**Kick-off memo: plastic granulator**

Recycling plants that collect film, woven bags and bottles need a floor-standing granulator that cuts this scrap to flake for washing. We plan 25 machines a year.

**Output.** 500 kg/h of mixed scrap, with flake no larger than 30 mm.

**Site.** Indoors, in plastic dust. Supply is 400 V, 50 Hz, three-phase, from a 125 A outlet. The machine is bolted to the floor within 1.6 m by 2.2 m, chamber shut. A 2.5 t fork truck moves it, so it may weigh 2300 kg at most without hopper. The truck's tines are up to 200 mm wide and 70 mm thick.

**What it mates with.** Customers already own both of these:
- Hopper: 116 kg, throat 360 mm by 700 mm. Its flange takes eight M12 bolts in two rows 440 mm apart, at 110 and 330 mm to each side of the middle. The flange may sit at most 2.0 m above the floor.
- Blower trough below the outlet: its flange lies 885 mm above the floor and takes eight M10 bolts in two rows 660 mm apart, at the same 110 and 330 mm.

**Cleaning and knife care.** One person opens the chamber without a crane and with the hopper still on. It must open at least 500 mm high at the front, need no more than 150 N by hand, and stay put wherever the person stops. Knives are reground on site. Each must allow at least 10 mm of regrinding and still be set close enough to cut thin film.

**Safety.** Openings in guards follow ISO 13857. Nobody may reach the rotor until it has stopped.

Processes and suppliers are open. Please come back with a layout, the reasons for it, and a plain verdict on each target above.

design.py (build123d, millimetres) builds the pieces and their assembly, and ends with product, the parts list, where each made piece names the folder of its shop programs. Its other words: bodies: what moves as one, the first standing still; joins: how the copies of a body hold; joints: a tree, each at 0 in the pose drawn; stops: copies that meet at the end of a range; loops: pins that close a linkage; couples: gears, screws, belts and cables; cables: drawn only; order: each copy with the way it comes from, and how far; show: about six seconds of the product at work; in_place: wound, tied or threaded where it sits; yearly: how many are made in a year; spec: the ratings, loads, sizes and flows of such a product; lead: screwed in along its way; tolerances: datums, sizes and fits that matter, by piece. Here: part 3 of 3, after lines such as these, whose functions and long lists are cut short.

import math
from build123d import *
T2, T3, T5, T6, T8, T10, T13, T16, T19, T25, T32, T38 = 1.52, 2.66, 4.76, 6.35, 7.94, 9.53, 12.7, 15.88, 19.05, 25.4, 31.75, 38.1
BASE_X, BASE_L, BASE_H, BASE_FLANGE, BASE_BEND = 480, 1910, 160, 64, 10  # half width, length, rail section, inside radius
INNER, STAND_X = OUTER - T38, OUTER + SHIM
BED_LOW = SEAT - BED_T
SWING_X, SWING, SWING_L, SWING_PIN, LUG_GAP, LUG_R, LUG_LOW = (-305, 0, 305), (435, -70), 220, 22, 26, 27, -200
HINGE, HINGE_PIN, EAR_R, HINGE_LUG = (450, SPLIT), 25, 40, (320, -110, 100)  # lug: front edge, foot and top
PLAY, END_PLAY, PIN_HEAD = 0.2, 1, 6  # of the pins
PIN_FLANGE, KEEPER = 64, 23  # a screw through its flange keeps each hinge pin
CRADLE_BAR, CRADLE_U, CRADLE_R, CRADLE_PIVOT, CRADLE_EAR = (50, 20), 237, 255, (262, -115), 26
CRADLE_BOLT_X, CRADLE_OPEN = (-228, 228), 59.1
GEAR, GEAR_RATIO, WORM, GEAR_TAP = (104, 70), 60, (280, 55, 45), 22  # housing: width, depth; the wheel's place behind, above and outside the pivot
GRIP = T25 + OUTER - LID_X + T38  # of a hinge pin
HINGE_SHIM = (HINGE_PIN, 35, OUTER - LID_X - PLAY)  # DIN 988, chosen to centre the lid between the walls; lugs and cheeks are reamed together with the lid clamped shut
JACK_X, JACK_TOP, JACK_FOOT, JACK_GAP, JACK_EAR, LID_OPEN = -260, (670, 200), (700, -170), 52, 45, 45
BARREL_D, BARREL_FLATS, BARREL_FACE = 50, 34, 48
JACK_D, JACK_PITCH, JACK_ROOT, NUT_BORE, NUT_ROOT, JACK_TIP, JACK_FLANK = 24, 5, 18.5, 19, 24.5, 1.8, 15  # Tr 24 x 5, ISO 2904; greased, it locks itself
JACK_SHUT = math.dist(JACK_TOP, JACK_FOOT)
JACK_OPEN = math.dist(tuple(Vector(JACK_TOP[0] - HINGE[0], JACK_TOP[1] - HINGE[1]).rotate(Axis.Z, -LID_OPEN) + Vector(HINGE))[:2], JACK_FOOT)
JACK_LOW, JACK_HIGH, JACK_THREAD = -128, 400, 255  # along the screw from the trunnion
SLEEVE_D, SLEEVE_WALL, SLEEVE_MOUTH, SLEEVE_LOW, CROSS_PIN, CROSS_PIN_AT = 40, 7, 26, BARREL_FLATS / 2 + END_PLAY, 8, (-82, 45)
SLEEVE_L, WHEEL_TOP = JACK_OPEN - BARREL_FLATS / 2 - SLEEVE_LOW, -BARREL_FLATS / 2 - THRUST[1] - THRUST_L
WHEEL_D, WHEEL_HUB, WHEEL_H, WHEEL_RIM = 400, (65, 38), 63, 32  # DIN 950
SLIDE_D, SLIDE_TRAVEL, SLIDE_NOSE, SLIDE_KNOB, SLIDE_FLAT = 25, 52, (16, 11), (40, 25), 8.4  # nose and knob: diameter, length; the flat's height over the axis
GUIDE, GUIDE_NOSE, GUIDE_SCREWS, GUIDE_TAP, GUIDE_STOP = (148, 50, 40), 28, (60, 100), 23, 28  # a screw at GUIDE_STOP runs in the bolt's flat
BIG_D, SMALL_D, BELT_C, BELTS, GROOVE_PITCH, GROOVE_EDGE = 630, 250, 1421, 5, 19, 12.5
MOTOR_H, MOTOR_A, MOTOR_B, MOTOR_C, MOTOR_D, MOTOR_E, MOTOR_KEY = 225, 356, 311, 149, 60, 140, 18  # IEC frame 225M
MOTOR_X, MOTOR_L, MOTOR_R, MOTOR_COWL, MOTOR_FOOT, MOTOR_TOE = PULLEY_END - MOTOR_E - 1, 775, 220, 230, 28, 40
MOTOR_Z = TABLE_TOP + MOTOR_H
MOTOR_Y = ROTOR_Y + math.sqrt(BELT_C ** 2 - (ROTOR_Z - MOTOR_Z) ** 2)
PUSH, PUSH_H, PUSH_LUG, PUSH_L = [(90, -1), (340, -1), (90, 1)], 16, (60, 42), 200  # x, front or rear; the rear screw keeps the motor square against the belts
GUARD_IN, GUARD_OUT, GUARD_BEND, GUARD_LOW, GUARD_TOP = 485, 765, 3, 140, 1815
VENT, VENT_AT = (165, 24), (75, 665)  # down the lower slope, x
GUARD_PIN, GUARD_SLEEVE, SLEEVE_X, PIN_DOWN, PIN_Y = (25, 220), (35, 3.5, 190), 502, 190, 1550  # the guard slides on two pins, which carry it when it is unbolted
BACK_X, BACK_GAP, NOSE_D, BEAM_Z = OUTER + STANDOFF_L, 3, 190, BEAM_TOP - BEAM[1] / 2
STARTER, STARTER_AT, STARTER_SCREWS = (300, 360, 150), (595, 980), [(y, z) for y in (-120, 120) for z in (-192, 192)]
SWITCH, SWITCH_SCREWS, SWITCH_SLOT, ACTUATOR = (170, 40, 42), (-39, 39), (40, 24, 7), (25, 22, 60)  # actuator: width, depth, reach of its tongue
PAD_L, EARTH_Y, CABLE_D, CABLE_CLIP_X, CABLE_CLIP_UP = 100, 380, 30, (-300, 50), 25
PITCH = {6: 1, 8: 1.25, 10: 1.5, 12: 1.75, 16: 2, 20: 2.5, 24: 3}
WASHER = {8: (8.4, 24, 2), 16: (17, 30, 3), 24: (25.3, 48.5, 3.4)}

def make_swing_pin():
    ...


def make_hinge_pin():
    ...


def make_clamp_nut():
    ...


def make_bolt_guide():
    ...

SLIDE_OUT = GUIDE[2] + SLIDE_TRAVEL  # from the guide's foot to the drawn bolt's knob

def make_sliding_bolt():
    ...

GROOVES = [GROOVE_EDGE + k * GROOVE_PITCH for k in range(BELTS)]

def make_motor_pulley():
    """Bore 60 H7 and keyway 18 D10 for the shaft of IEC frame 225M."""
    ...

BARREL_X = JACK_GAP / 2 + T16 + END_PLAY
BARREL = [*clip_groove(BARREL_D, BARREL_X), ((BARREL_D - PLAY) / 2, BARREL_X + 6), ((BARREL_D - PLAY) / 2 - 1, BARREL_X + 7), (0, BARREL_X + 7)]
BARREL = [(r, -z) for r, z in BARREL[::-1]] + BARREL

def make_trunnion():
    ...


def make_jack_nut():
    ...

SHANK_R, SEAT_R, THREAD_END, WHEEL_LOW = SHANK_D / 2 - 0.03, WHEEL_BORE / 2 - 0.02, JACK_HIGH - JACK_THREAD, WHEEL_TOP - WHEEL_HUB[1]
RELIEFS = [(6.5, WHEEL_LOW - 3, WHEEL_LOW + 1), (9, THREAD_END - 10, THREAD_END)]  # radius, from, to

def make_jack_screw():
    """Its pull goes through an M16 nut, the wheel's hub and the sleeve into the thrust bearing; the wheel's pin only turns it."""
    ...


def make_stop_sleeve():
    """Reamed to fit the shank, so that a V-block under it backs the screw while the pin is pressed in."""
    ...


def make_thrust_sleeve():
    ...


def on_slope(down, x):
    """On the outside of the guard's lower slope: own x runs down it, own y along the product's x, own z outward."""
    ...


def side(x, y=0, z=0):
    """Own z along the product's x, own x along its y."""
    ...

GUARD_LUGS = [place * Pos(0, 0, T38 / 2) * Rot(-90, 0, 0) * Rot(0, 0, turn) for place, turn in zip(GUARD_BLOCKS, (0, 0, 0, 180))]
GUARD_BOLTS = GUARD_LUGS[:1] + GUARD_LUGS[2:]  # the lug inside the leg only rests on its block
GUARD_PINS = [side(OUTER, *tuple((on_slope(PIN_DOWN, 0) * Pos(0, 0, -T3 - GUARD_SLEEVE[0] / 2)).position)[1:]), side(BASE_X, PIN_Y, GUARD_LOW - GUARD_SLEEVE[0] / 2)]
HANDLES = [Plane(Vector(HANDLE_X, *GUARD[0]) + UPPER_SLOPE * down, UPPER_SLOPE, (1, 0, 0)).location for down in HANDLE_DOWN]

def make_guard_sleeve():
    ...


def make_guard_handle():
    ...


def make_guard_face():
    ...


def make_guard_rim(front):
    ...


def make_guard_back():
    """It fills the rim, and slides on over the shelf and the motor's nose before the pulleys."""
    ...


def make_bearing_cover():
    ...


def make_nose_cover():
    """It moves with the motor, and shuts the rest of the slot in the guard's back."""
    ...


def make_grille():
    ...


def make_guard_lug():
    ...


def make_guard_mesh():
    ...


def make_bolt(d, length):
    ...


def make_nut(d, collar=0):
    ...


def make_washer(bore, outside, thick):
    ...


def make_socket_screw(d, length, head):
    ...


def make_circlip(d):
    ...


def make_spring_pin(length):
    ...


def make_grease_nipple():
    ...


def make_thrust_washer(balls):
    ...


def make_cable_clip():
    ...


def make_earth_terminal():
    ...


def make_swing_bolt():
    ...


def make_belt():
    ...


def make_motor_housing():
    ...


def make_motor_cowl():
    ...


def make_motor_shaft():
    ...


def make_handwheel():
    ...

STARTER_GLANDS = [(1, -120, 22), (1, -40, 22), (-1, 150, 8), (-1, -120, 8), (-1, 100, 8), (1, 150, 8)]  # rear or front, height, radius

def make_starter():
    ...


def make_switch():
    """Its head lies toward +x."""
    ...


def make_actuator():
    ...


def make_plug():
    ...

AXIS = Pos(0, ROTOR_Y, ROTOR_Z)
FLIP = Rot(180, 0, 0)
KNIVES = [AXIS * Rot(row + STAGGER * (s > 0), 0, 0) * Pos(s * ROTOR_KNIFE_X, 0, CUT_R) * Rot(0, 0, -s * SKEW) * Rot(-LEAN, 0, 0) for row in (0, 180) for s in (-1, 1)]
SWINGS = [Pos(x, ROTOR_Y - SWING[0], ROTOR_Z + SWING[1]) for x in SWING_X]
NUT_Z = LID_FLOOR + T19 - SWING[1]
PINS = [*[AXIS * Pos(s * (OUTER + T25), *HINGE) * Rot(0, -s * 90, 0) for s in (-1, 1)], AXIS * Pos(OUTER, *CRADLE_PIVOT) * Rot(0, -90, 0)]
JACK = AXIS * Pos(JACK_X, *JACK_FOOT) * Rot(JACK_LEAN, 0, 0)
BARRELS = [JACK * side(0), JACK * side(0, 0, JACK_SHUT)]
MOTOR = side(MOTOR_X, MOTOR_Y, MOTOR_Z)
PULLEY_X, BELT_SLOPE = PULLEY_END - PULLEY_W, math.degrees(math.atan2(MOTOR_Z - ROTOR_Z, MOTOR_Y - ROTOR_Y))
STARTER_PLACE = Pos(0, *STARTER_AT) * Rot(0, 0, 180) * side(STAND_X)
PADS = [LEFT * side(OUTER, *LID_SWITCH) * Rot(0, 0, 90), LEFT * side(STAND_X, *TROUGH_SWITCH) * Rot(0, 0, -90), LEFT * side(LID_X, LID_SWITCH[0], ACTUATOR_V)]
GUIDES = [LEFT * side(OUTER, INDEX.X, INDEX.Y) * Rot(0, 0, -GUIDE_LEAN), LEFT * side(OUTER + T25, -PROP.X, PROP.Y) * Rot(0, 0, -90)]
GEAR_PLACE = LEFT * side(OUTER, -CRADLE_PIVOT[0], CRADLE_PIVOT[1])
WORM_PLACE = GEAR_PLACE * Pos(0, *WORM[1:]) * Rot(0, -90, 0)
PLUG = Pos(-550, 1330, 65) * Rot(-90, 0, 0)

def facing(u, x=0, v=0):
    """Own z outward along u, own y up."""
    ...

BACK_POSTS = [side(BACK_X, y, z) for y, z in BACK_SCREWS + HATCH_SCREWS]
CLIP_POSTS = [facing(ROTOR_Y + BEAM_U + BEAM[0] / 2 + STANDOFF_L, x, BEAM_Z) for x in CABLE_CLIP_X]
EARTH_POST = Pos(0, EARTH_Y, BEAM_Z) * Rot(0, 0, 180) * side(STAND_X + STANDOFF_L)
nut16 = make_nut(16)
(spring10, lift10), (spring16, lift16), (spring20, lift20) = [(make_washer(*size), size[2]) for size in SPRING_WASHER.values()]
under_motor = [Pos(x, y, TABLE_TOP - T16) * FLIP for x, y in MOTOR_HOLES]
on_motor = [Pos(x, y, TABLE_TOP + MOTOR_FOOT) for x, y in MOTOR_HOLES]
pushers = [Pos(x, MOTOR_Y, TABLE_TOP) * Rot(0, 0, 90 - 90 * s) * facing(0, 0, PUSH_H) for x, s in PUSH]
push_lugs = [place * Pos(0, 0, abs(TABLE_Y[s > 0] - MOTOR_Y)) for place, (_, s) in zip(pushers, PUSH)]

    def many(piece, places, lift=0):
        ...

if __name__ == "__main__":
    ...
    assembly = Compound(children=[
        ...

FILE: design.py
        *many(make_washer(*HINGE_SHIM), PINS[:2], T25),  # Hinge shim
        *many(make_hinge_pin(), PINS),  # Hinge pin
        *many(make_circlip(HINGE_PIN), PINS, GRIP + END_PLAY),  # Hinge clip

        *many(make_socket_screw(8, 25, "button"), [pin * Pos(0, -KEEPER) * FLIP for pin in PINS], PIN_HEAD),  # Keeper screw
        *many(make_bolt_guide(), GUIDES),  # Bolt guide
        *many(make_bolt(12, 60), [guide * Pos(s, 0) for guide in GUIDES for s in GUIDE_SCREWS], GUIDE[2]),  # Guide screw
        *many(make_sliding_bolt(), [guide * Pos(0, 0, SLIDE_OUT) * Rot(0, 180, 0) for guide in GUIDES]),  # Sliding bolt
        *many(make_socket_screw(8, 16, "button"), [guide * facing(GUIDE[1] / 2, 0, GUIDE_STOP) for guide in GUIDES]),  # Stop screw
        *many(make_swing_bolt(), SWINGS),  # Swing bolt
        *many(make_swing_pin(), [place * side(-LUG_GAP / 2 - T10) for place in SWINGS]),  # Swing pin
        *many(make_circlip(SWING_PIN), [place * side(LUG_GAP / 2 + T10 + END_PLAY) for place in SWINGS]),  # Swing clip
        *many(make_washer(*WASHER[24]), SWINGS, NUT_Z),  # Clamp washer
        *many(make_clamp_nut(), SWINGS, NUT_Z + WASHER[24][2]),  # Clamp nut
        BARRELS[0] * make_trunnion(),  # Trunnion-1
        BARRELS[1] * make_jack_nut(),  # Jack nut-1
        BARRELS[1] * FLIP * Pos(0, 0, BARREL[-1][1]) * make_grease_nipple(),  # Grease nipple-1
        *many(make_circlip(BARREL_D), [place * Rot(0, turn, 0) for place in BARRELS for turn in (180, 0)], BARREL_X),  # Barrel clip
        JACK * make_jack_screw(),  # Jack screw-1
        JACK * Pos(0, 0, SLEEVE_LOW) * make_stop_sleeve(),  # Stop sleeve-1
        JACK * make_handwheel(),  # Handwheel-1
        JACK * FLIP * Pos(0, 0, BARREL_FLATS / 2) * make_thrust_washer(False),  # Thrust seat-1
        JACK * FLIP * Pos(0, 0, BARREL_FLATS / 2) * make_thrust_washer(True),  # Thrust race-1
        JACK * Pos(0, 0, WHEEL_TOP) * make_thrust_sleeve(),  # Thrust sleeve-1
        JACK * Pos(0, 0, WHEEL_LOW) * FLIP * make_washer(*WASHER[16]),  # Wheel washer-1
        JACK * Pos(0, 0, WHEEL_LOW - WASHER[16][2]) * FLIP * make_nut(16, 4.8),  # Wheel nut-1
        JACK * Pos(0, 0, CROSS_PIN_AT[0]) * Rot(90, 0, 0) * make_spring_pin(WHEEL_HUB[0]),  # Wheel pin-1
        JACK * Pos(0, 0, CROSS_PIN_AT[1]) * Rot(90, 0, 0) * make_spring_pin(SLEEVE_D),  # Sleeve pin-1
        MOTOR * make_motor_housing(),  # Motor housing-1
        MOTOR * make_motor_cowl(),  # Motor cowl-1
        MOTOR * make_motor_shaft(),  # Motor shaft-1
        side(PULLEY_X, MOTOR_Y, MOTOR_Z) * make_motor_pulley(),  # Motor pulley-1
        *many(make_belt(), [AXIS * side(PULLEY_X + z) * Rot(0, 0, BELT_SLOPE) for z in GROOVES]),  # Belt
        *many(spring16, under_motor + on_motor),  # Motor washer
        *many(make_bolt(16, 70), under_motor, lift16),  # Motor bolt
        *many(nut16, on_motor, lift16),  # Motor nut
        *many(make_bolt(16, PUSH_L), pushers, MOTOR_A / 2 + MOTOR_TOE + PUSH_L),  # Tension screw
        *many(nut16, push_lugs),  # Tension nut
        side(GUARD_OUT - T3) * make_guard_face(),  # Guard face-1
        side(GUARD_OUT - T3 - T2) * make_guard_mesh(),  # Guard mesh-1
        side(GUARD_IN) * make_guard_rim(True),  # Front rim-1
        side(GUARD_IN) * make_guard_rim(False),  # Rear rim-1
        on_slope(*VENT_AT) * Pos(0, 0, -T3 - T2) * make_grille(),  # Grille-1
        *many(make_guard_lug(), GUARD_LUGS),  # Guard lug
        *many(make_guard_sleeve(), [Pos(SLEEVE_X - pin.position.X, 0) * pin for pin in GUARD_PINS]),  # Guard sleeve
        *many(make_guard_handle(), HANDLES),  # Guard handle
        *many(spring10, GUARD_BOLTS, T8),  # Guard washer
        *many(make_bolt(10, 25), GUARD_BOLTS, T8 + lift10),  # Guard bolt
        side(BACK_X) * make_guard_back(),  # Guard back-1
        side(BACK_X + T3) * make_nose_cover(),  # Nose cover-1
        side(BACK_X + T3) * make_bearing_cover(),  # Bearing cover-1
        *many(make_socket_screw(8, 16, "button"), [post * Pos(0, 0, T3 if k < 3 else 2 * T3) for k, post in enumerate(BACK_POSTS)]),  # Back screw
        STARTER_PLACE * Pos(0, 0, T10) * make_starter(),  # Starter-1
        *many(make_socket_screw(8, 12, "button"), [STARTER_PLACE * Pos(y, z) for y, z in STARTER_SCREWS], T10 + 3),  # Starter screw
        *many(make_cable_clip(), CLIP_POSTS),  # Cable clip
        *many(make_socket_screw(8, 16, "button"), CLIP_POSTS, 2),  # Clip screw
        EARTH_POST * make_earth_terminal(),  # Earth terminal-1
        EARTH_POST * Pos(0, 0, 2) * make_socket_screw(8, 16, "button"),  # Earth screw-1
        *many(make_switch(), PADS[:2], T10),  # Safety switch
        PADS[2] * Pos(0, 0, T10) * make_actuator(),  # Switch actuator-1
        *many(make_socket_screw(6, 50, "button"), [pad * Pos(x, 0) for pad in PADS[:2] for x in SWITCH_SCREWS], T10 + SWITCH[2]),  # Switch screw
        *many(make_socket_screw(6, 30, "button"), [PADS[2] * Pos(x, 0) for x in SWITCH_SCREWS], T10 + ACTUATOR[1]),  # Actuator screw
        PLUG * make_plug(),  # Plug-1
    ])


def nos(name, last, first=1):
    return [f"{name}-{k}" for k in range(first, last + 1)]


def made(material, finish, names):
    return {name: {"folder": name.lower().replace(" ", "_"), "material": material, "finish": finish} for name in names.split(", ")}


def unit(name, material, finish, grams, **more):
    return {"bought": name, "material": material, "finish": finish, "grams": grams, **more}


def thread(male, d, start, end):
    return [{"male": male, "d": d, "pitch": PITCH[d], "from": start, "to": end}]


def weld(copies, *onto):
    return [[copy, other, "weld"] for copy in copies for other in onto]


def weld_each(copies, onto):
    """The copies are shared out in turn among the others."""
    return [[copy, onto[k * len(onto) // len(copies)], "weld"] for k, copy in enumerate(copies)]


def put(way, travel, *copies):
    return {"put": list(copies), "from": list(way), "travel": travel}


def both(way, travel, copies):
    """The first half of the copies comes from the other side."""
    half = len(copies) // 2
    return [put([-c for c in way], travel, *copies[:half]), put(way, travel, *copies[half:])]


def out(place):
    return list(Plane(place).z_dir)


def on(place, x, y, z, way):
    """A point of a cable, in that place's own coordinates."""
    return ["frame", list((place * Pos(x, y, z)).position), way]


def gland(k, way):
    s, z, _ = STARTER_GLANDS[k]
    return ["frame", [CABLE_X, STARTER_AT[0] + s * GLAND_Y, STARTER_AT[1] + z], [0, way, 0]]


def hinge(name, base, moves, place, **more):
    return {"name": name, "type": "hinge", "on": base, "moves": moves, "at": list(place.position), "axis": X, **more}


X, Y, Z, BELOW = [1, 0, 0], [0, 1, 0], [0, 0, 1], [0, 0, -1]
S235, RED = "mild steel S235", "#a52a25 paint"
MOTOR_NAME = "IEC foot motor 225M B3, 45 kW, 1470 rpm, 400/690 V"  # runs in delta on 400 V
BEARING_NAME = "split plummer block 218 with spherical roller bearing 23218, labyrinth seals and grease nipple"
GEAR_NAME = "quarter-turn worm gear 60:1, 250 N m, self-locking, square 19, with handwheel 250, end stops and a safety limit switch"
PULLEY_NAME, THRUST_NAME = "V-belt pulley SPB 630 x 5 with taper bush 3535, bore 80, keyway 22", "single-direction thrust ball bearing 51205, greased"
RAILS, LEGS = ["Left rail-1", "Right rail-1"], ["Left leg-1", "Right leg-1", *nos("Rear leg", 2)]
WALLS, BEDS, CHEEKS, FLANGES = ["Idle wall-1", "Side wall-1"], ["Front bed-1", "Rear bed-1"], nos("Cheek", 2), ["Front flange-1", "Rear flange-1"]
CARRIERS = [[f"{place} carrier-{k}" for place in ("Inner", "Middle", "Outer")] for k in (1, 2)]
SHAFT_END, CRADLE_RIBS = ("End washer", "End spring washer", "End screw"), [*nos("Cradle rib", 3), "Driven rib-1"]
RIMS, TWO, THREE = ["Front rim-1", "Rear rim-1"], (1, 2), (1, 2, 3)
JACK_TURNS, NUT_OFF, NUT_OUT, BOLT_DOWN, BOLT_OUT = (JACK_SHUT - JACK_OPEN) / JACK_PITCH * 360, 720, 7920, 212.9, 4500
UNCLAMPED = {**{f"nut {k}": NUT_OFF for k in THREE}, **{f"swing {k}": 180 for k in THREE}}
UNBOLTED, SLIDES = {f"cradle bolt {k}": BOLT_OUT for k in TWO}, ("rotor bolt", "lid bolt")
GUARD_BOLT_WAYS = [[[0, -130, 120], [0, 0, -450], [600, 0, 0]], [[-8, -150, 150], [0, 0, 1600]], [[0, 50, 0]]]
CABLE_X, GLAND_Y = -STAND_X - T10 - STARTER[2] + 40, STARTER[0] / 2 + 25
CABLE_SAG = (-420, 270, -210)  # the motor's cable hangs in a loop that follows the motor along its slots

product = {
    "name": "Plastic granulator, 45 kW",
    "yearly": 25,
    "pieces": {
        **made(S235, RED, "Left rail, Right rail, End plate, Fork pocket, Cross beam, Deck, Foot, Foot gusset, Left leg, Right leg, Rear leg, Leg post, "
               "Front beam, Side beam, Bearer, Motor table, Push lug, Guard block, Guard lug, Starter plate, Idle wall, Side wall, Front bed, Rear bed, Panel, Swing lug, Hinge lug, "
               "Shelf, Shelf rib, Jack bracket, Side collar, Switch pad, Back bar, Collar, Strip, Cradle bar, Cradle rib, Driven rib, Cheek, Front flange, Rear flange, "
               "Chute wall, Top bar, Rib, Fork, Jack arm, Guard face, Guard mesh, Guard back, Nose cover, Grille, Front rim, Rear rim, End washer, Standoff, "
               "Trough bar, Shim, Cradle spacer, Bolt guide, Guard pin, Guard sleeve, Guard handle, Bearing cover"),
        **made("structural steel S355", "steel", "Rotor core, Inner carrier, Middle carrier, Outer carrier, End disc, Knife seat, Screen, Wear ring, Wear plate"),
        **made("steel C45", "steel", "Idle stub, Drive stub, Clamp bar, Bearing sleeve"),
        **made("alloy steel 42CrMo4", "blackened steel", "Cradle spindle"),
        **made("steel C45", "zinc steel", "Hinge pin, Clamp nut, Stop sleeve, Thrust sleeve, Sliding bolt"),
        **made("steel C45", RED, "Swing pin"),
        **made("tool steel O1", "bright steel", "Bed knife, Rotor knife"),
        **made("cast iron", "blackened steel", "Motor pulley"),
        **made("phosphor bronze", "bronze", "Trunnion"),
        **made("rubber NBR", "#1f2623 rubber", "Skirt, Side skirt"),
        "Jack nut": {"folder": "jack_nut", "material": "phosphor bronze", "finish": "bronze", "threads": thread(False, 6, [0, 0, BARREL[0][1]], [0, 0, BARREL[0][1] + 8])},
        "Jack screw": {"folder": "jack_screw", "material": "steel C45", "finish": "blackened steel", "threads": thread(True, 16, [0, 0, JACK_LOW], [0, 0, RELIEFS[0][1]])},
        # Knife bolts are class 10.9. The end screws, and fixing screws that have no spring washer, go in with thread locker
        **{name: {"bought": size, "finish": "zinc steel"} for size, names in {
            "ISO7380 M8x25": "Strip screw, Keeper screw", "ISO7380 M8x16": "Skirt screw, Back screw, Clip screw, Earth screw, Stop screw", "ISO7380 M8x12": "Starter screw", "ISO7380 M8x10": "Leg screw",
            "ISO7380 M6x50": "Switch screw", "ISO7380 M6x30": "Actuator screw", "ISO10642 M8x35": "Wear screw", "ISO4017 M16x50": "Rotor bolt", "ISO4017 M16x55": "Cradle bolt", "ISO4017 M16x70": "Bed bolt, Motor bolt",
            "ISO4017 M16x200": "Tension screw", "ISO4017 M20x55": "End screw", "ISO4017 M20x65": "Bearing bolt", "ISO4032 M16": "Motor nut, Tension nut",
            "ISO4017 M10x50": "Setting screw", "ISO4032 M10": "Setting nut", "ISO4017 M10x90": "Gear screw", "ISO4017 M12x60": "Guide screw",
            "ISO7040 M16": "Wheel nut", "ISO7089 M16": "Wheel washer", "ISO2338 12x24": "Screen pin"}.items() for name in names.split(", ")},
        **{name: unit(f"conical spring washer DIN 6796 M{d}", "spring steel", "zinc steel", grams) for d, grams, names in [
            (10, 6, "Guard washer"), (16, 30, "Bed washer, Rotor washer, Motor washer, Cradle washer"), (20, 49, "Bearing washer, End spring washer")] for name in names.split(", ")},
        **{name: {"bought": size, "finish": RED} for name, size in {"Bar screw": "ISO10642 M12x45", "Adjusting screw": "ISO4026 M16x100", "Post bolt": "ISO4017 M16x70",
                                                                    "Leg bolt": "ISO4017 M16x50", "Frame washer": "ISO7089 M16", "Guard bolt": "ISO4017 M10x25"}.items()},
        "Swing bolt": unit("eye bolt DIN 444 B M24 x 220, class 8.8", "steel", RED, 900, threads=thread(True, 24, [0, 0, SWING_L - 73], [0, 0, SWING_L])),
        "Clamp washer": unit("wedge-locking washer pair DIN 25201 M24, 25.3 x 48.5 x 3.4", "hardened steel", "zinc steel", 33),
        "Swing clip": unit("shaft circlip DIN 471 22 x 1.2", "spring steel", "blackened spring steel", 1.5),
        "Hinge clip": unit("shaft circlip DIN 471 25 x 1.2", "spring steel", "blackened spring steel", 1.9),
        "Hinge shim": unit("pack of shim rings 25 x 35 x 0.8 (0.5 + 0.3), steel, DIN 988", "steel strip, cold rolled", "steel", 3),
        "Barrel clip": unit("shaft circlip DIN 471 50 x 2", "spring steel", "blackened spring steel", 10),
        "Sleeve pin": unit("slotted spring pin ISO 8752 8 x 40, heavy duty", "spring steel", "blackened spring steel", 9),
        "Wheel pin": unit("slotted spring pin ISO 8752 8 x 65, heavy duty", "spring steel", "blackened spring steel", 15),
        "Skirt washer": unit("large washer ISO 7093 M8, 8.4 x 24 x 2", "steel", "zinc steel", 6.2),
        "Dowel": unit("hardened dowel pin 12 m6 x 60, steel, ISO 8734", "hardened steel, 60 HRC", "ground steel", 53),
        "Lock screw": unit("brass-tipped hexagon socket set screw M8 x 20", "steel, 45H", "black steel", 5.4, threads=thread(True, 8, [0, 0, 0], [0, 0, -20])),
        "Grease nipple": unit("straight cone-head grease nipple M6", "zinc steel", "zinc steel", 3.1, threads=thread(True, 6, [0, 0, -5.5], [0, 0, 0])),
        **{f"Thrust {part}": unit(THRUST_NAME, "bearing steel 100Cr6", "ground steel", grams) for part, grams in (("seat", 41), ("race", 69))},
        **{f"Gear {part}": unit(GEAR_NAME, "cast iron", "black paint", grams) for part, grams in (("housing", 4200), ("hub", 280), ("wheel", 2600))},
        "Key": unit("parallel key DIN6885 A 22 x 14 x 80", "steel C45", "steel", 180),
        **{f"{end} block": unit(f"{BEARING_NAME}, {kind}", "cast iron", "grey paint", 16000) for end, kind in (("Idle", "floating"), ("Drive", "locating"))},
        **{f"{end} ring": unit(f"{BEARING_NAME}, {kind}", "bearing steel 100Cr6", "bright steel", 3500) for end, kind in (("Idle", "floating"), ("Drive", "locating"))},
        "End cap": unit("sealing cap 120 x 12, steel coated with NBR", "rubber NBR", "black rubber", 150),
        "Rotor pulley": unit(PULLEY_NAME, "cast iron", RED, 62000),
        "Taper bush": unit(PULLEY_NAME, "cast iron", "blackened steel", 3800),
        "Belt": unit("V-belt SPB 4250, matched set", "rubber", "black rubber", 820),
        "Motor housing": unit(MOTOR_NAME, "cast iron", "#14304f paint", 230000),
        "Motor cowl": unit(MOTOR_NAME, "mild steel", "#14304f paint", 6000),

        "Motor shaft": unit(MOTOR_NAME, "steel C45", "steel", 90000, threads=thread(False, 20, [0, 0, MOTOR_E], [0, 0, MOTOR_E - 42])),
        "Handwheel": unit("spoked handwheel DIN 950, 400, bored 22 and cross-drilled to order, with grip", "cast iron", "black paint", 9500),
        "Starter": unit("enclosed star-delta starter 400 V 45 kW with isolator switch, fuses, overload relay, safety relay, standstill monitor and emergency stop", "mild steel", "light grey paint", 18000),
        "Safety switch": unit("guard-locking safety switch 24 V, spring-locked, solenoid-released, holds 2500 N", "PA6-GF30", "yellow plastic", 480),  # the second one's tongue goes on the trough
        "Switch actuator": unit("tongue on its mounting block, for the guard-locking switch", "stainless steel 304", "stainless steel", 200),
        "Cable clip": unit("P-clip DIN 3016 30 mm, band 20 wide, rubber-lined steel, M8", "zinc steel", "zinc steel", 28),
        "Earth terminal": unit("bare ring terminal 16 mm2, M8", "copper, tinned", "tin", 4.5),
        "Plug": unit("CEE plug 400 V 125 A, 3P+PE", "PA6", "red plastic", 1300),
    },
    "bodies": {
        "frame": [],  # the motor slides in its slots and the bed knives in theirs while they are set; bolted tight, they count as frame
        "rotor": ["Rotor core-1", "Idle stub-1", "Drive stub-1", *CARRIERS[0], *CARRIERS[1], *nos("End disc", 2), *nos("Knife seat", 4), *nos("Rotor knife", 4), *nos("Rotor washer", 20),
                  *nos("Rotor bolt", 20), "Idle ring-1", "Drive ring-1", *nos("Setting screw", 8), *nos("Setting nut", 8), "Bearing sleeve-1", "Key-1", "Rotor pulley-1", "Taper bush-1",
                  *nos("End washer", 2), *nos("End spring washer", 2), *nos("End screw", 2)],
        "motor shaft": ["Motor shaft-1", "Motor pulley-1", "End washer-3", "End spring washer-3", "End screw-3"],
        "upper housing": [*CHEEKS, *FLANGES, *nos("Chute wall", 2), *nos("Top bar", 2), *nos("Rib", 6), *nos("Fork", 3), *nos("Jack arm", 2), *nos("Wear plate", 2), *nos("Wear screw", 12, 7),
                          "Switch pad-3", "Switch actuator-1", *nos("Actuator screw", 2)],
        "cradle": ["Screen-1", *nos("Cradle bar", 2), *CRADLE_RIBS, *nos("Screen pin", 2), "Cradle spindle-1", "Gear hub-1"],  # the screen lifts out of the lowered cradle
        "cradle wheel": ["Gear wheel-1"],
        **{name: [f"Sliding bolt-{k}"] for k, name in zip(TWO, SLIDES)},
        "trunnion": ["Trunnion-1", "Thrust seat-1", *nos("Barrel clip", 2)],
        "jack nut": ["Jack nut-1", "Grease nipple-1", *nos("Barrel clip", 4, 3)],
        "jack screw": ["Jack screw-1", "Stop sleeve-1", "Thrust race-1", "Thrust sleeve-1", "Handwheel-1", "Wheel washer-1", "Wheel nut-1", "Wheel pin-1", "Sleeve pin-1"],
        **{f"swing bolt {k}": [f"Swing bolt-{k}"] for k in THREE},
        **{f"clamp nut {k}": [f"Clamp nut-{k}", f"Clamp washer-{k}"] for k in THREE},  # loose washers go with their nuts and bolts
        **{f"cradle bolt {k}": [f"Cradle bolt-{k}", f"Cradle washer-{k}"] for k in TWO},
    },
    "joins": [  # MAG fillet welds; the mesh is tacked
        *weld([*nos("End plate", 2), *nos("Fork pocket", 2), "Cross beam-1", "Deck-1"], *RAILS), *weld(["Deck-1"], "End plate-1"),
        *weld_each(nos("Foot", 4), RAILS), *weld_each(nos("Foot gusset", 8), nos("Foot", 4)), *weld_each(nos("Foot gusset", 8), RAILS), *weld_each(LEGS, RAILS * 2),
        *weld_each(nos("Leg post", 4), [LEGS[1], LEGS[0], *LEGS[2:]]), *weld_each(LEGS, nos("Front beam", 2)), *weld(nos("Side beam", 2), *nos("Front beam", 2)),
        *weld(nos("Bearer", 2), "Fork pocket-2", "Cross beam-1", "Motor table-1"), *weld(nos("Push lug", 3), "Motor table-1"), *weld_each(nos("Trough bar", 2), nos("Front beam", 2)),
        *weld_each(nos("Guard block", 4), ["Side beam-2", "Rear leg-2", "Right rail-1", "Right rail-1"]), *weld(["Starter plate-1"], "Side beam-1"),
        *weld_each(nos("Standoff", 12), ["Shelf-2", "Shelf-2", LEGS[3], *RAILS[1:] * 2, *WALLS[1:] * 4, "Front beam-2", "Front beam-2", "Side beam-1"]),
        *weld([*BEDS, *nos("Panel", 2)], *WALLS), *weld_each(nos("Panel", 2), BEDS), *weld(nos("Swing lug", 6), "Front bed-1", "Panel-1"),
        *weld(nos("Jack bracket", 2), "Rear bed-1", "Panel-2"), *weld_each(nos("Hinge lug", 2), WALLS), *weld_each(nos("Shelf", 2), WALLS),
        *weld_each(nos("Shelf rib", 4), WALLS), *weld_each(nos("Shelf rib", 4), nos("Shelf", 2)), *weld_each(nos("Side collar", 2), WALLS),
        *weld_each(nos("Switch pad", 3), [WALLS[0], "Side beam-1", "Cheek-1"]), *weld_each(nos("Guard pin", 2), [WALLS[1], RAILS[1]]),
        *weld(["Idle stub-1", "Drive stub-1", *CARRIERS[0], *CARRIERS[1]], "Rotor core-1"), *weld_each(nos("End disc", 2), ["Idle stub-1", "Drive stub-1"]),
        *weld(CARRIERS[0], "Knife seat-1", "Knife seat-3"), *weld(CARRIERS[1], "Knife seat-2", "Knife seat-4"),
        *weld(CRADLE_RIBS, *nos("Cradle bar", 2)),
        *weld([*FLANGES, *nos("Chute wall", 2), *nos("Top bar", 2)], *CHEEKS), *weld_each(FLANGES, nos("Chute wall", 2)), *weld_each(nos("Top bar", 2), nos("Chute wall", 2)),
        *weld(nos("Rib", 4), "Front flange-1", "Chute wall-1"), *weld([*nos("Rib", 6, 5), *nos("Jack arm", 2)], "Rear flange-1", "Chute wall-2"), *weld(nos("Fork", 3), "Front flange-1"),
        *weld([*RIMS, "Guard mesh-1"], "Guard face-1"), *weld(RIMS[:1], RIMS[1]), *weld([*nos("Guard lug", 3), "Grille-1"], RIMS[0]), *weld(["Guard lug-4", *nos("Guard handle", 3)], RIMS[1]),
        *weld(nos("Guard sleeve", 2), RIMS[0]), *[[stub, "Rotor core-1", "press"] for stub in ("Idle stub-1", "Drive stub-1")],
        *[[pin, f"Shelf-{k // 2 + 1}", "press"] for k, pin in enumerate(nos("Dowel", 4))], *[[pin, "Cradle bar-2", "press"] for pin in nos("Screen pin", 2)],
        ["Idle ring-1", "Idle stub-1", "press"], ["Drive ring-1", "Drive stub-1", "press"], ["End cap-1", "Idle block-1", "press"],
        *[[pin, "Jack screw-1", "press"] for pin in ("Wheel pin-1", "Sleeve pin-1")],
        *[[f"{kind} clip-{k}", f"{kind} pin-{k}", "snap"] for kind in ("Hinge", "Swing") for k in THREE],
        *[[clip, "Trunnion-1" if k < 2 else "Jack nut-1", "snap"] for k, clip in enumerate(nos("Barrel clip", 4))],
    ],
    "joints": [
        hinge("motor", "frame", "motor shaft", MOTOR),
        hinge("rotor", "frame", "rotor", AXIS),
        *[hinge(f"swing {k}", "frame", f"swing bolt {k}", SWINGS[k - 1], range=[0, BOLT_DOWN], after={f"nut {k}": NUT_OFF}, holds_by=[f"Clamp washer-{k}", f"Fork-{k}"]) for k in THREE],
        *[hinge(f"nut {k}", f"swing bolt {k}", f"clamp nut {k}", SWINGS[k - 1], type="screw", axis=Z, pitch=PITCH[24], range=[0, NUT_OUT], comes_out=True) for k in THREE],
        hinge("open", "frame", "upper housing", AXIS * Pos(0, *HINGE), axis=[-1, 0, 0], range=[0, LID_OPEN], after=UNCLAMPED),
        hinge("trunnion", "frame", "trunnion", JACK),
        hinge("handwheel", "trunnion", "jack screw", JACK, axis=out(JACK), range=[0, JACK_TURNS], after=UNCLAMPED, holds_by=["Jack nut-1", "Jack screw-1"]),  # the thread locks itself
        hinge("jack", "trunnion", "jack nut", JACK, type="slide", axis=out(JACK), range=[JACK_OPEN - JACK_SHUT, 0]),
        *[hinge(f"cradle bolt {k + 1}", "frame", f"cradle bolt {k + 1}", AXIS * Pos(x, -CRADLE_U, BED_LOW), type="screw", axis=BELOW, pitch=PITCH[16], range=[0, BOLT_OUT], comes_out=True)
          for k, x in enumerate(CRADLE_BOLT_X)],
        hinge("cradle wheel", "frame", "cradle wheel", WORM_PLACE, axis=Y, range=[0, CRADLE_OPEN * GEAR_RATIO], after=UNBOLTED, holds_by=["Gear wheel-1", "Gear housing-1"]),
        hinge("cradle", "frame", "cradle", AXIS * Pos(0, *CRADLE_PIVOT), range=[0, CRADLE_OPEN], after=UNBOLTED, holds_by=["Gear hub-1", "Gear housing-1"]),
        *[hinge(name, "frame", name, guide, type="slide", range=[0, SLIDE_TRAVEL], after={**UNCLAMPED, "handwheel": JACK_TURNS}) for name, guide in zip(SLIDES, GUIDES)],
    ],
    "stops": [{"joint": "handwheel", "at": JACK_TURNS, "between": ["Jack nut-1", "Stop sleeve-1"]}, {"joint": "handwheel", "at": 0, "between": ["Cheek-1", WALLS[0]]},
              {"joint": "cradle", "at": CRADLE_OPEN, "between": ["Cradle rib-1", "Collar-2"]},
              *[{"joint": name, "at": at, "between": [f"Sliding bolt-{k}", f"{stop}-{k}"]} for k, name in zip(TWO, SLIDES) for at, stop in ((0, "Stop screw"), (SLIDE_TRAVEL, "Bolt guide"))],
              *[{"joint": f"swing {k}", "at": BOLT_DOWN, "between": [f"Clamp nut-{k}", "Panel-1"]} for k in THREE]],
    "loops": [{"between": ["jack nut", "upper housing"], "at": list(BARRELS[1].position), "axis": X}],
    "couples": [{"follows": "rotor", "drive": "motor", "between": ["Rotor pulley-1", "Motor pulley-1"], "belt": "Belt-1"},  # all five belts drive
                {"follows": "jack", "drive": "handwheel", "ratio": -JACK_PITCH / 360, "between": ["Jack nut-1", "Jack screw-1"]},
                {"follows": "cradle", "drive": "cradle wheel", "ratio": 1 / GEAR_RATIO, "between": ["Gear hub-1", "Gear wheel-1"]}],
    "cables": [  # supply: 4 x 25 mm2 with earth; motor: 7 x 16 mm2 for star, delta and earth; the switches of lid, trough and cradle; the frame's earth, 16 mm2
        {"d": CABLE_D, "finish": "black rubber", "through": [["frame", list(PLUG.position), [0, -1, 0]], ["frame", [CABLE_X, 950, 250], Z], ["frame", [CABLE_X, 950, 700], Z], gland(0, -1)]},
        {"d": CABLE_D, "finish": "black rubber", "through": [gland(1, 1), ["frame", [-430, 935, 960], X], *[on(post, 0, CABLE_CLIP_UP, CABLE_D / 2 + 3, X) for post in CLIP_POSTS],
                                                             on(MOTOR, *CABLE_SAG, [0, 1, -1]), on(MOTOR, -125, 250, -210, Y)]},
        *[{"d": 6, "finish": "black rubber", "through": [gland(k, way), *to]} for k, way, to in [
            (2, -1, [["frame", [-490, 200, 1200], Z], on(PADS[0], -SWITCH[0] / 2, 0, T10 + SWITCH[2] / 2, Z)]), (4, -1, [on(PADS[1], -SWITCH[0] / 2, 0, T10 + SWITCH[2] / 2, BELOW)]),
            (5, 1, [["frame", [CABLE_X, 810, 1190], Z], on(GEAR_PLACE, 0, -20, GEAR[1] + 20, Z)])]],
        {"d": 7, "finish": "green plastic", "through": [gland(3, -1), on(EARTH_POST, 23.5, 0, 3.75, Y)]}],
    "order": [
        {"put": ["Left rail-1"]}, put(X, 1000, *nos("Fork pocket", 2), "Cross beam-1"), put(X, 100, "Right rail-1"), *both(Y, 50, nos("End plate", 2)), put(Z, 50, "Deck-1"),
        *both(X, 50, nos("Foot", 4)), *both(X, 150, nos("Foot gusset", 8)), put(Z, 200, *nos("Bearer", 2)), put(Z, 50, "Motor table-1"), put(Z, 50, *nos("Push lug", 3)),
        put(Z, 100, *LEGS), put(Z, 300, *nos("Front beam", 2)), put(Z, 300, *nos("Side beam", 2)), put(BELOW, 100, *nos("Trough bar", 2)), put(Z, 50, *nos("Leg post", 4)),
        put(X, 200, *nos("Guard block", 4), "Guard pin-2"), put([-1, 0, 0], 200, "Starter plate-1", "Standoff-12", "Switch pad-2"),
        put(X, 100, *nos("Standoff", 5, 3)), put(Y, 100, *nos("Standoff", 11, 10)), put(X, 50, *nos("Leg screw", 2)),
        {"group": "cradle", "steps": [{"put": ["Cradle bar-1"]}, put(BELOW, 50, *CRADLE_RIBS), put(Z, 50, "Cradle bar-2"), put(Z, 50, *nos("Screen pin", 2)), put(Z, 250, "Screen-1")]},
        {"group": "lower housing", "steps": [  # the weldments are painted before anything is bolted to them
            {"put": WALLS[:1]}, put(X, 50, *BEDS), put(X, 50, WALLS[1]), put(BELOW, 400, *nos("Panel", 2)), put(BELOW, 400, *nos("Swing lug", 6), *nos("Jack bracket", 2)),
            *both(X, 50, nos("Shelf", 2)), *both(X, 200, nos("Shelf rib", 4)), *both(X, 50, nos("Hinge lug", 2)), put(BELOW, 100, *nos("Side collar", 2)), put([-1, 0, 0], 50, "Switch pad-1"),
            put(X, 200, *nos("Standoff", 2), *nos("Standoff", 9, 6), "Guard pin-1"), put(Z, 200, *nos("Back bar", 2)), *both(Y, 60, nos("Bar screw", 16)),
            put(Z, 300, *nos("Wear ring", 2)), *both([-1, 0, 0], 50, nos("Wear screw", 6)),
            put(BELOW, 500, "@cradle"), put(BELOW, 300, *nos("Cradle spacer", 2)), put([-1, 0, 0], 100, "Cradle spindle-1"), put(X, 100, "Hinge pin-3"), put(X, 100, "Keeper screw-3"), put([-1, 0, 0], 30, "Hinge clip-3"),
            put(BELOW, 400, *nos("Cradle washer", 2)), put(BELOW, 400, *nos("Cradle bolt", 2)),
            put(BELOW, 200, *nos("Collar", 2)), *both(Y, 150, nos("Strip", 2)), *both(Y, 50, nos("Strip screw", 6)),
            put(BELOW, 150, *nos("Skirt", 2), *nos("Side skirt", 2)),
            *[step for name in ("Skirt washer", "Skirt screw") for step in both(Y, 50, nos(name, 8)) + both(X, 50, nos(name, 14, 9))]]},
        put(Z, 600, "@lower housing"), *both([0, -1, 0], 60, nos("Shim", 8)),
        *both(X, 80, nos("Frame washer", 4)), *both(X, 80, nos("Frame washer", 8, 5)), *both(X, 80, nos("Post bolt", 4)), *both(X, 80, nos("Leg bolt", 4)),
        {"group": "rotor", "steps": [
            {"put": ["Rotor core-1"]}, *both(X, 120, ["Idle stub-1", "Drive stub-1"]),
            *[step for k in range(3) for step in both(X, 700, [CARRIERS[0][k], CARRIERS[1][k]])],
            *[put(out(place), 100, f"Knife seat-{k + 1}") for k, place in enumerate(KNIVES)], *both(X, 400, nos("End disc", 2)),
            *[put([0, *out(place)[1:]], 100, f"Rotor knife-{k + 1}") for k, place in enumerate(KNIVES)],
            *[put(out(place), 100, *copies) for k, place in enumerate(KNIVES) for copies in (nos("Rotor washer", 5 * k + 5, 5 * k + 1), nos("Rotor bolt", 5 * k + 5, 5 * k + 1))],
            *[put(out(place * facing(0)), 50, *nos(name, 2 * k + 2, 2 * k + 1)) for k, place in enumerate(KNIVES) for name in ("Setting nut", "Setting screw")],
            *both(X, 250, ["Idle block-1", "Idle ring-1", "Drive block-1", "Drive ring-1"]), put(X, 150, "Bearing sleeve-1"), put(Z, 30, "Key-1"),  # the split blocks are closed round their bearings
            *[put([-1, 0, 0], 100, f"{name}-1") for name in (*SHAFT_END, "End cap")]]},
        put(Z, 500, "@rotor"), put(Z, 200, *nos("Bearing washer", 4)), put(Z, 200, *nos("Bearing bolt", 4)), put(Z, 200, *nos("Dowel", 4)),
        put(Z, 250, *nos("Bed knife", 4)), put(Z, 250, *nos("Clamp bar", 4)), put(Z, 250, *nos("Bed washer", 20)), put(Z, 250, *nos("Bed bolt", 20)),
        *both(Y, 120, nos("Adjusting screw", 8)), put(Z, 60, *nos("Lock screw", 8)),
        {"group": "upper housing", "steps": [
            {"put": ["Cheek-1"]}, put(X, 50, *nos("Chute wall", 2)), put(X, 50, "Cheek-2"), *both(Y, 250, FLANGES), put(Z, 100, *nos("Top bar", 2)), put(Z, 400, *nos("Fork", 3)),
            put([0, -1, 0], 250, *nos("Rib", 4)), put(Y, 250, *nos("Rib", 6, 5), *nos("Jack arm", 2)), put([-1, 0, 0], 50, "Switch pad-3"),
            put(BELOW, 300, *nos("Wear plate", 2)), *both([-1, 0, 0], 50, nos("Wear screw", 12, 7))]},
        put(Z, 500, "@upper housing"), put(Y, 60, *nos("Hinge shim", 2)), *both(X, 90, nos("Hinge pin", 2)), *both(X, 90, nos("Keeper screw", 2)), *both([-1, 0, 0], 30, nos("Hinge clip", 2)),
        put([0, -1, 0], 100, *nos("Swing bolt", 3)), put([-1, 0, 0], 70, *nos("Swing pin", 3)), put(X, 30, *nos("Swing clip", 3)), put(Z, 100, *nos("Clamp washer", 3)), put(Z, 100, *nos("Clamp nut", 3)),
        put(X, 110, "Trunnion-1", "Jack nut-1"), *both(X, 30, nos("Barrel clip", 2)), *both(X, 30, nos("Barrel clip", 4, 3)), put(out(JACK * Rot(-90, 0, 0)), 150, "Stop sleeve-1"),
        {**put(out(JACK * FLIP), 450, "Jack screw-1"), "lead": JACK_PITCH, "at": list(JACK.position)}, put(out(JACK * FLIP), 130, "Thrust seat-1", "Thrust race-1"),
        *[put(out(JACK * FLIP), 120, f"{name}-1") for name in ("Thrust sleeve", "Handwheel", "Wheel washer", "Wheel nut")], put(out(JACK * Rot(-90, 0, 0)), 250, "Wheel pin-1", "Sleeve pin-1"),
        *[put([-1, 0, 0], 120, *copies) for copies in (["Grease nipple-1", "Gear housing-1", "Gear hub-1", "Gear wheel-1"], [*nos("Gear screw", 4), *nos("Bolt guide", 2)], [*nos("Guide screw", 4), *nos("Sliding bolt", 2)])],
        *[put(out(guide * facing(0)), 30, f"Stop screw-{k}") for k, guide in zip(TWO, GUIDES)],
        {"put": ["Motor housing-1", "Motor cowl-1", "Motor shaft-1"], "path": [[0, 0, 50], [0, 800, 0]]},
        *[{"put": nos(name, 2), "path": [[0, 0, -72], [0, 200, 0], [0, 0, -200]]} for name in ("Motor washer", "Motor bolt")],
        put(BELOW, 50, *nos("Motor washer", 4, 3)), put(BELOW, 75, *nos("Motor bolt", 4, 3)),
        *[{"put": nos(name, first + 1, first), "path": [[0, 0, 30], [0, s * 150, 0]]} for name, start in (("Motor washer", 5), ("Motor nut", 1)) for s, first in ((-1, start), (1, start + 2))],
        put(Z, 100, *nos("Tension nut", 3)), put([0, -1, 0], 130, *nos("Tension screw", 2)), put(Y, 150, "Tension screw-3"),
        put(X, 250, "Guard back-1"), put(X, 250, "Nose cover-1", "Bearing cover-1"), put(X, 250, *nos("Back screw", 9)),
        put(X, 160, "Rotor pulley-1", "Taper bush-1", "Motor pulley-1"), *[put(X, 60, *nos(name, 3, 2)) for name in SHAFT_END],
        {"put": nos("Belt", BELTS), "in_place": "wound"},  # the endless belts are slipped over the pulleys with the motor slid forward
        {"group": "guard", "steps": [{"put": ["Guard face-1"]}, *[put([-1, 0, 0], 300, copy) for copy in ("Guard mesh-1", *RIMS)],
                                     put([-1, 0, 0], 300, *nos("Guard lug", 4), *nos("Guard sleeve", 2), "Grille-1"), put(Z, 50, *nos("Guard handle", 3))]},
        put(X, 400, "@guard"),
        *[{"put": [f"Guard {name}-{k + 1}"], "path": [[30 * c for c in out(GUARD_BOLTS[k])], *way]} for name in ("washer", "bolt") for k, way in enumerate(GUARD_BOLT_WAYS)],
        put(Y, 100, *nos("Cable clip", 2)), put(Y, 100, *nos("Clip screw", 2)), put([-1, 0, 0], 50, "Earth terminal-1"), put([-1, 0, 0], 50, "Earth screw-1"),
        *[put([-1, 0, 0], 250, *copies) for copies in (["Starter-1", *nos("Safety switch", 2)], [*nos("Starter screw", 4), *nos("Switch screw", 4)], ["Plug-1"])],
        put(Z, 60, "Switch actuator-1"), put([-1, 0, 0], 50, *nos("Actuator screw", 2)),
    ],
    "tolerances": {"together": [["Hinge lug", "Cheek"]]},
    "show": [{"move": {"motor": 1814}, "seconds": 2.4, "steady": True}, {"move": {f"nut {k}": NUT_OFF for k in THREE}, "seconds": 0.6}, {"move": {f"swing {k}": 180 for k in THREE}, "seconds": 0.8},
             {"move": {"handwheel": JACK_TURNS}, "seconds": 1.8}, {"move": {"lid bolt": SLIDE_TRAVEL}, "seconds": 0.3},
             {"move": {"motor": 2040}, "seconds": 1}],
    "spec": {"volts": 400, "watts": 45000, "size": [1340, BASE_L, None],  # the width leaves out starter and plug
             "loads": [{"joint": "rotor", "newton_metres": 735}],
             "work": [{"drive": "handwheel", "by": "arm", "out": "open", "travel": LID_OPEN, "newtons": 525000}]},  # the moment of a 116 kg hopper
}
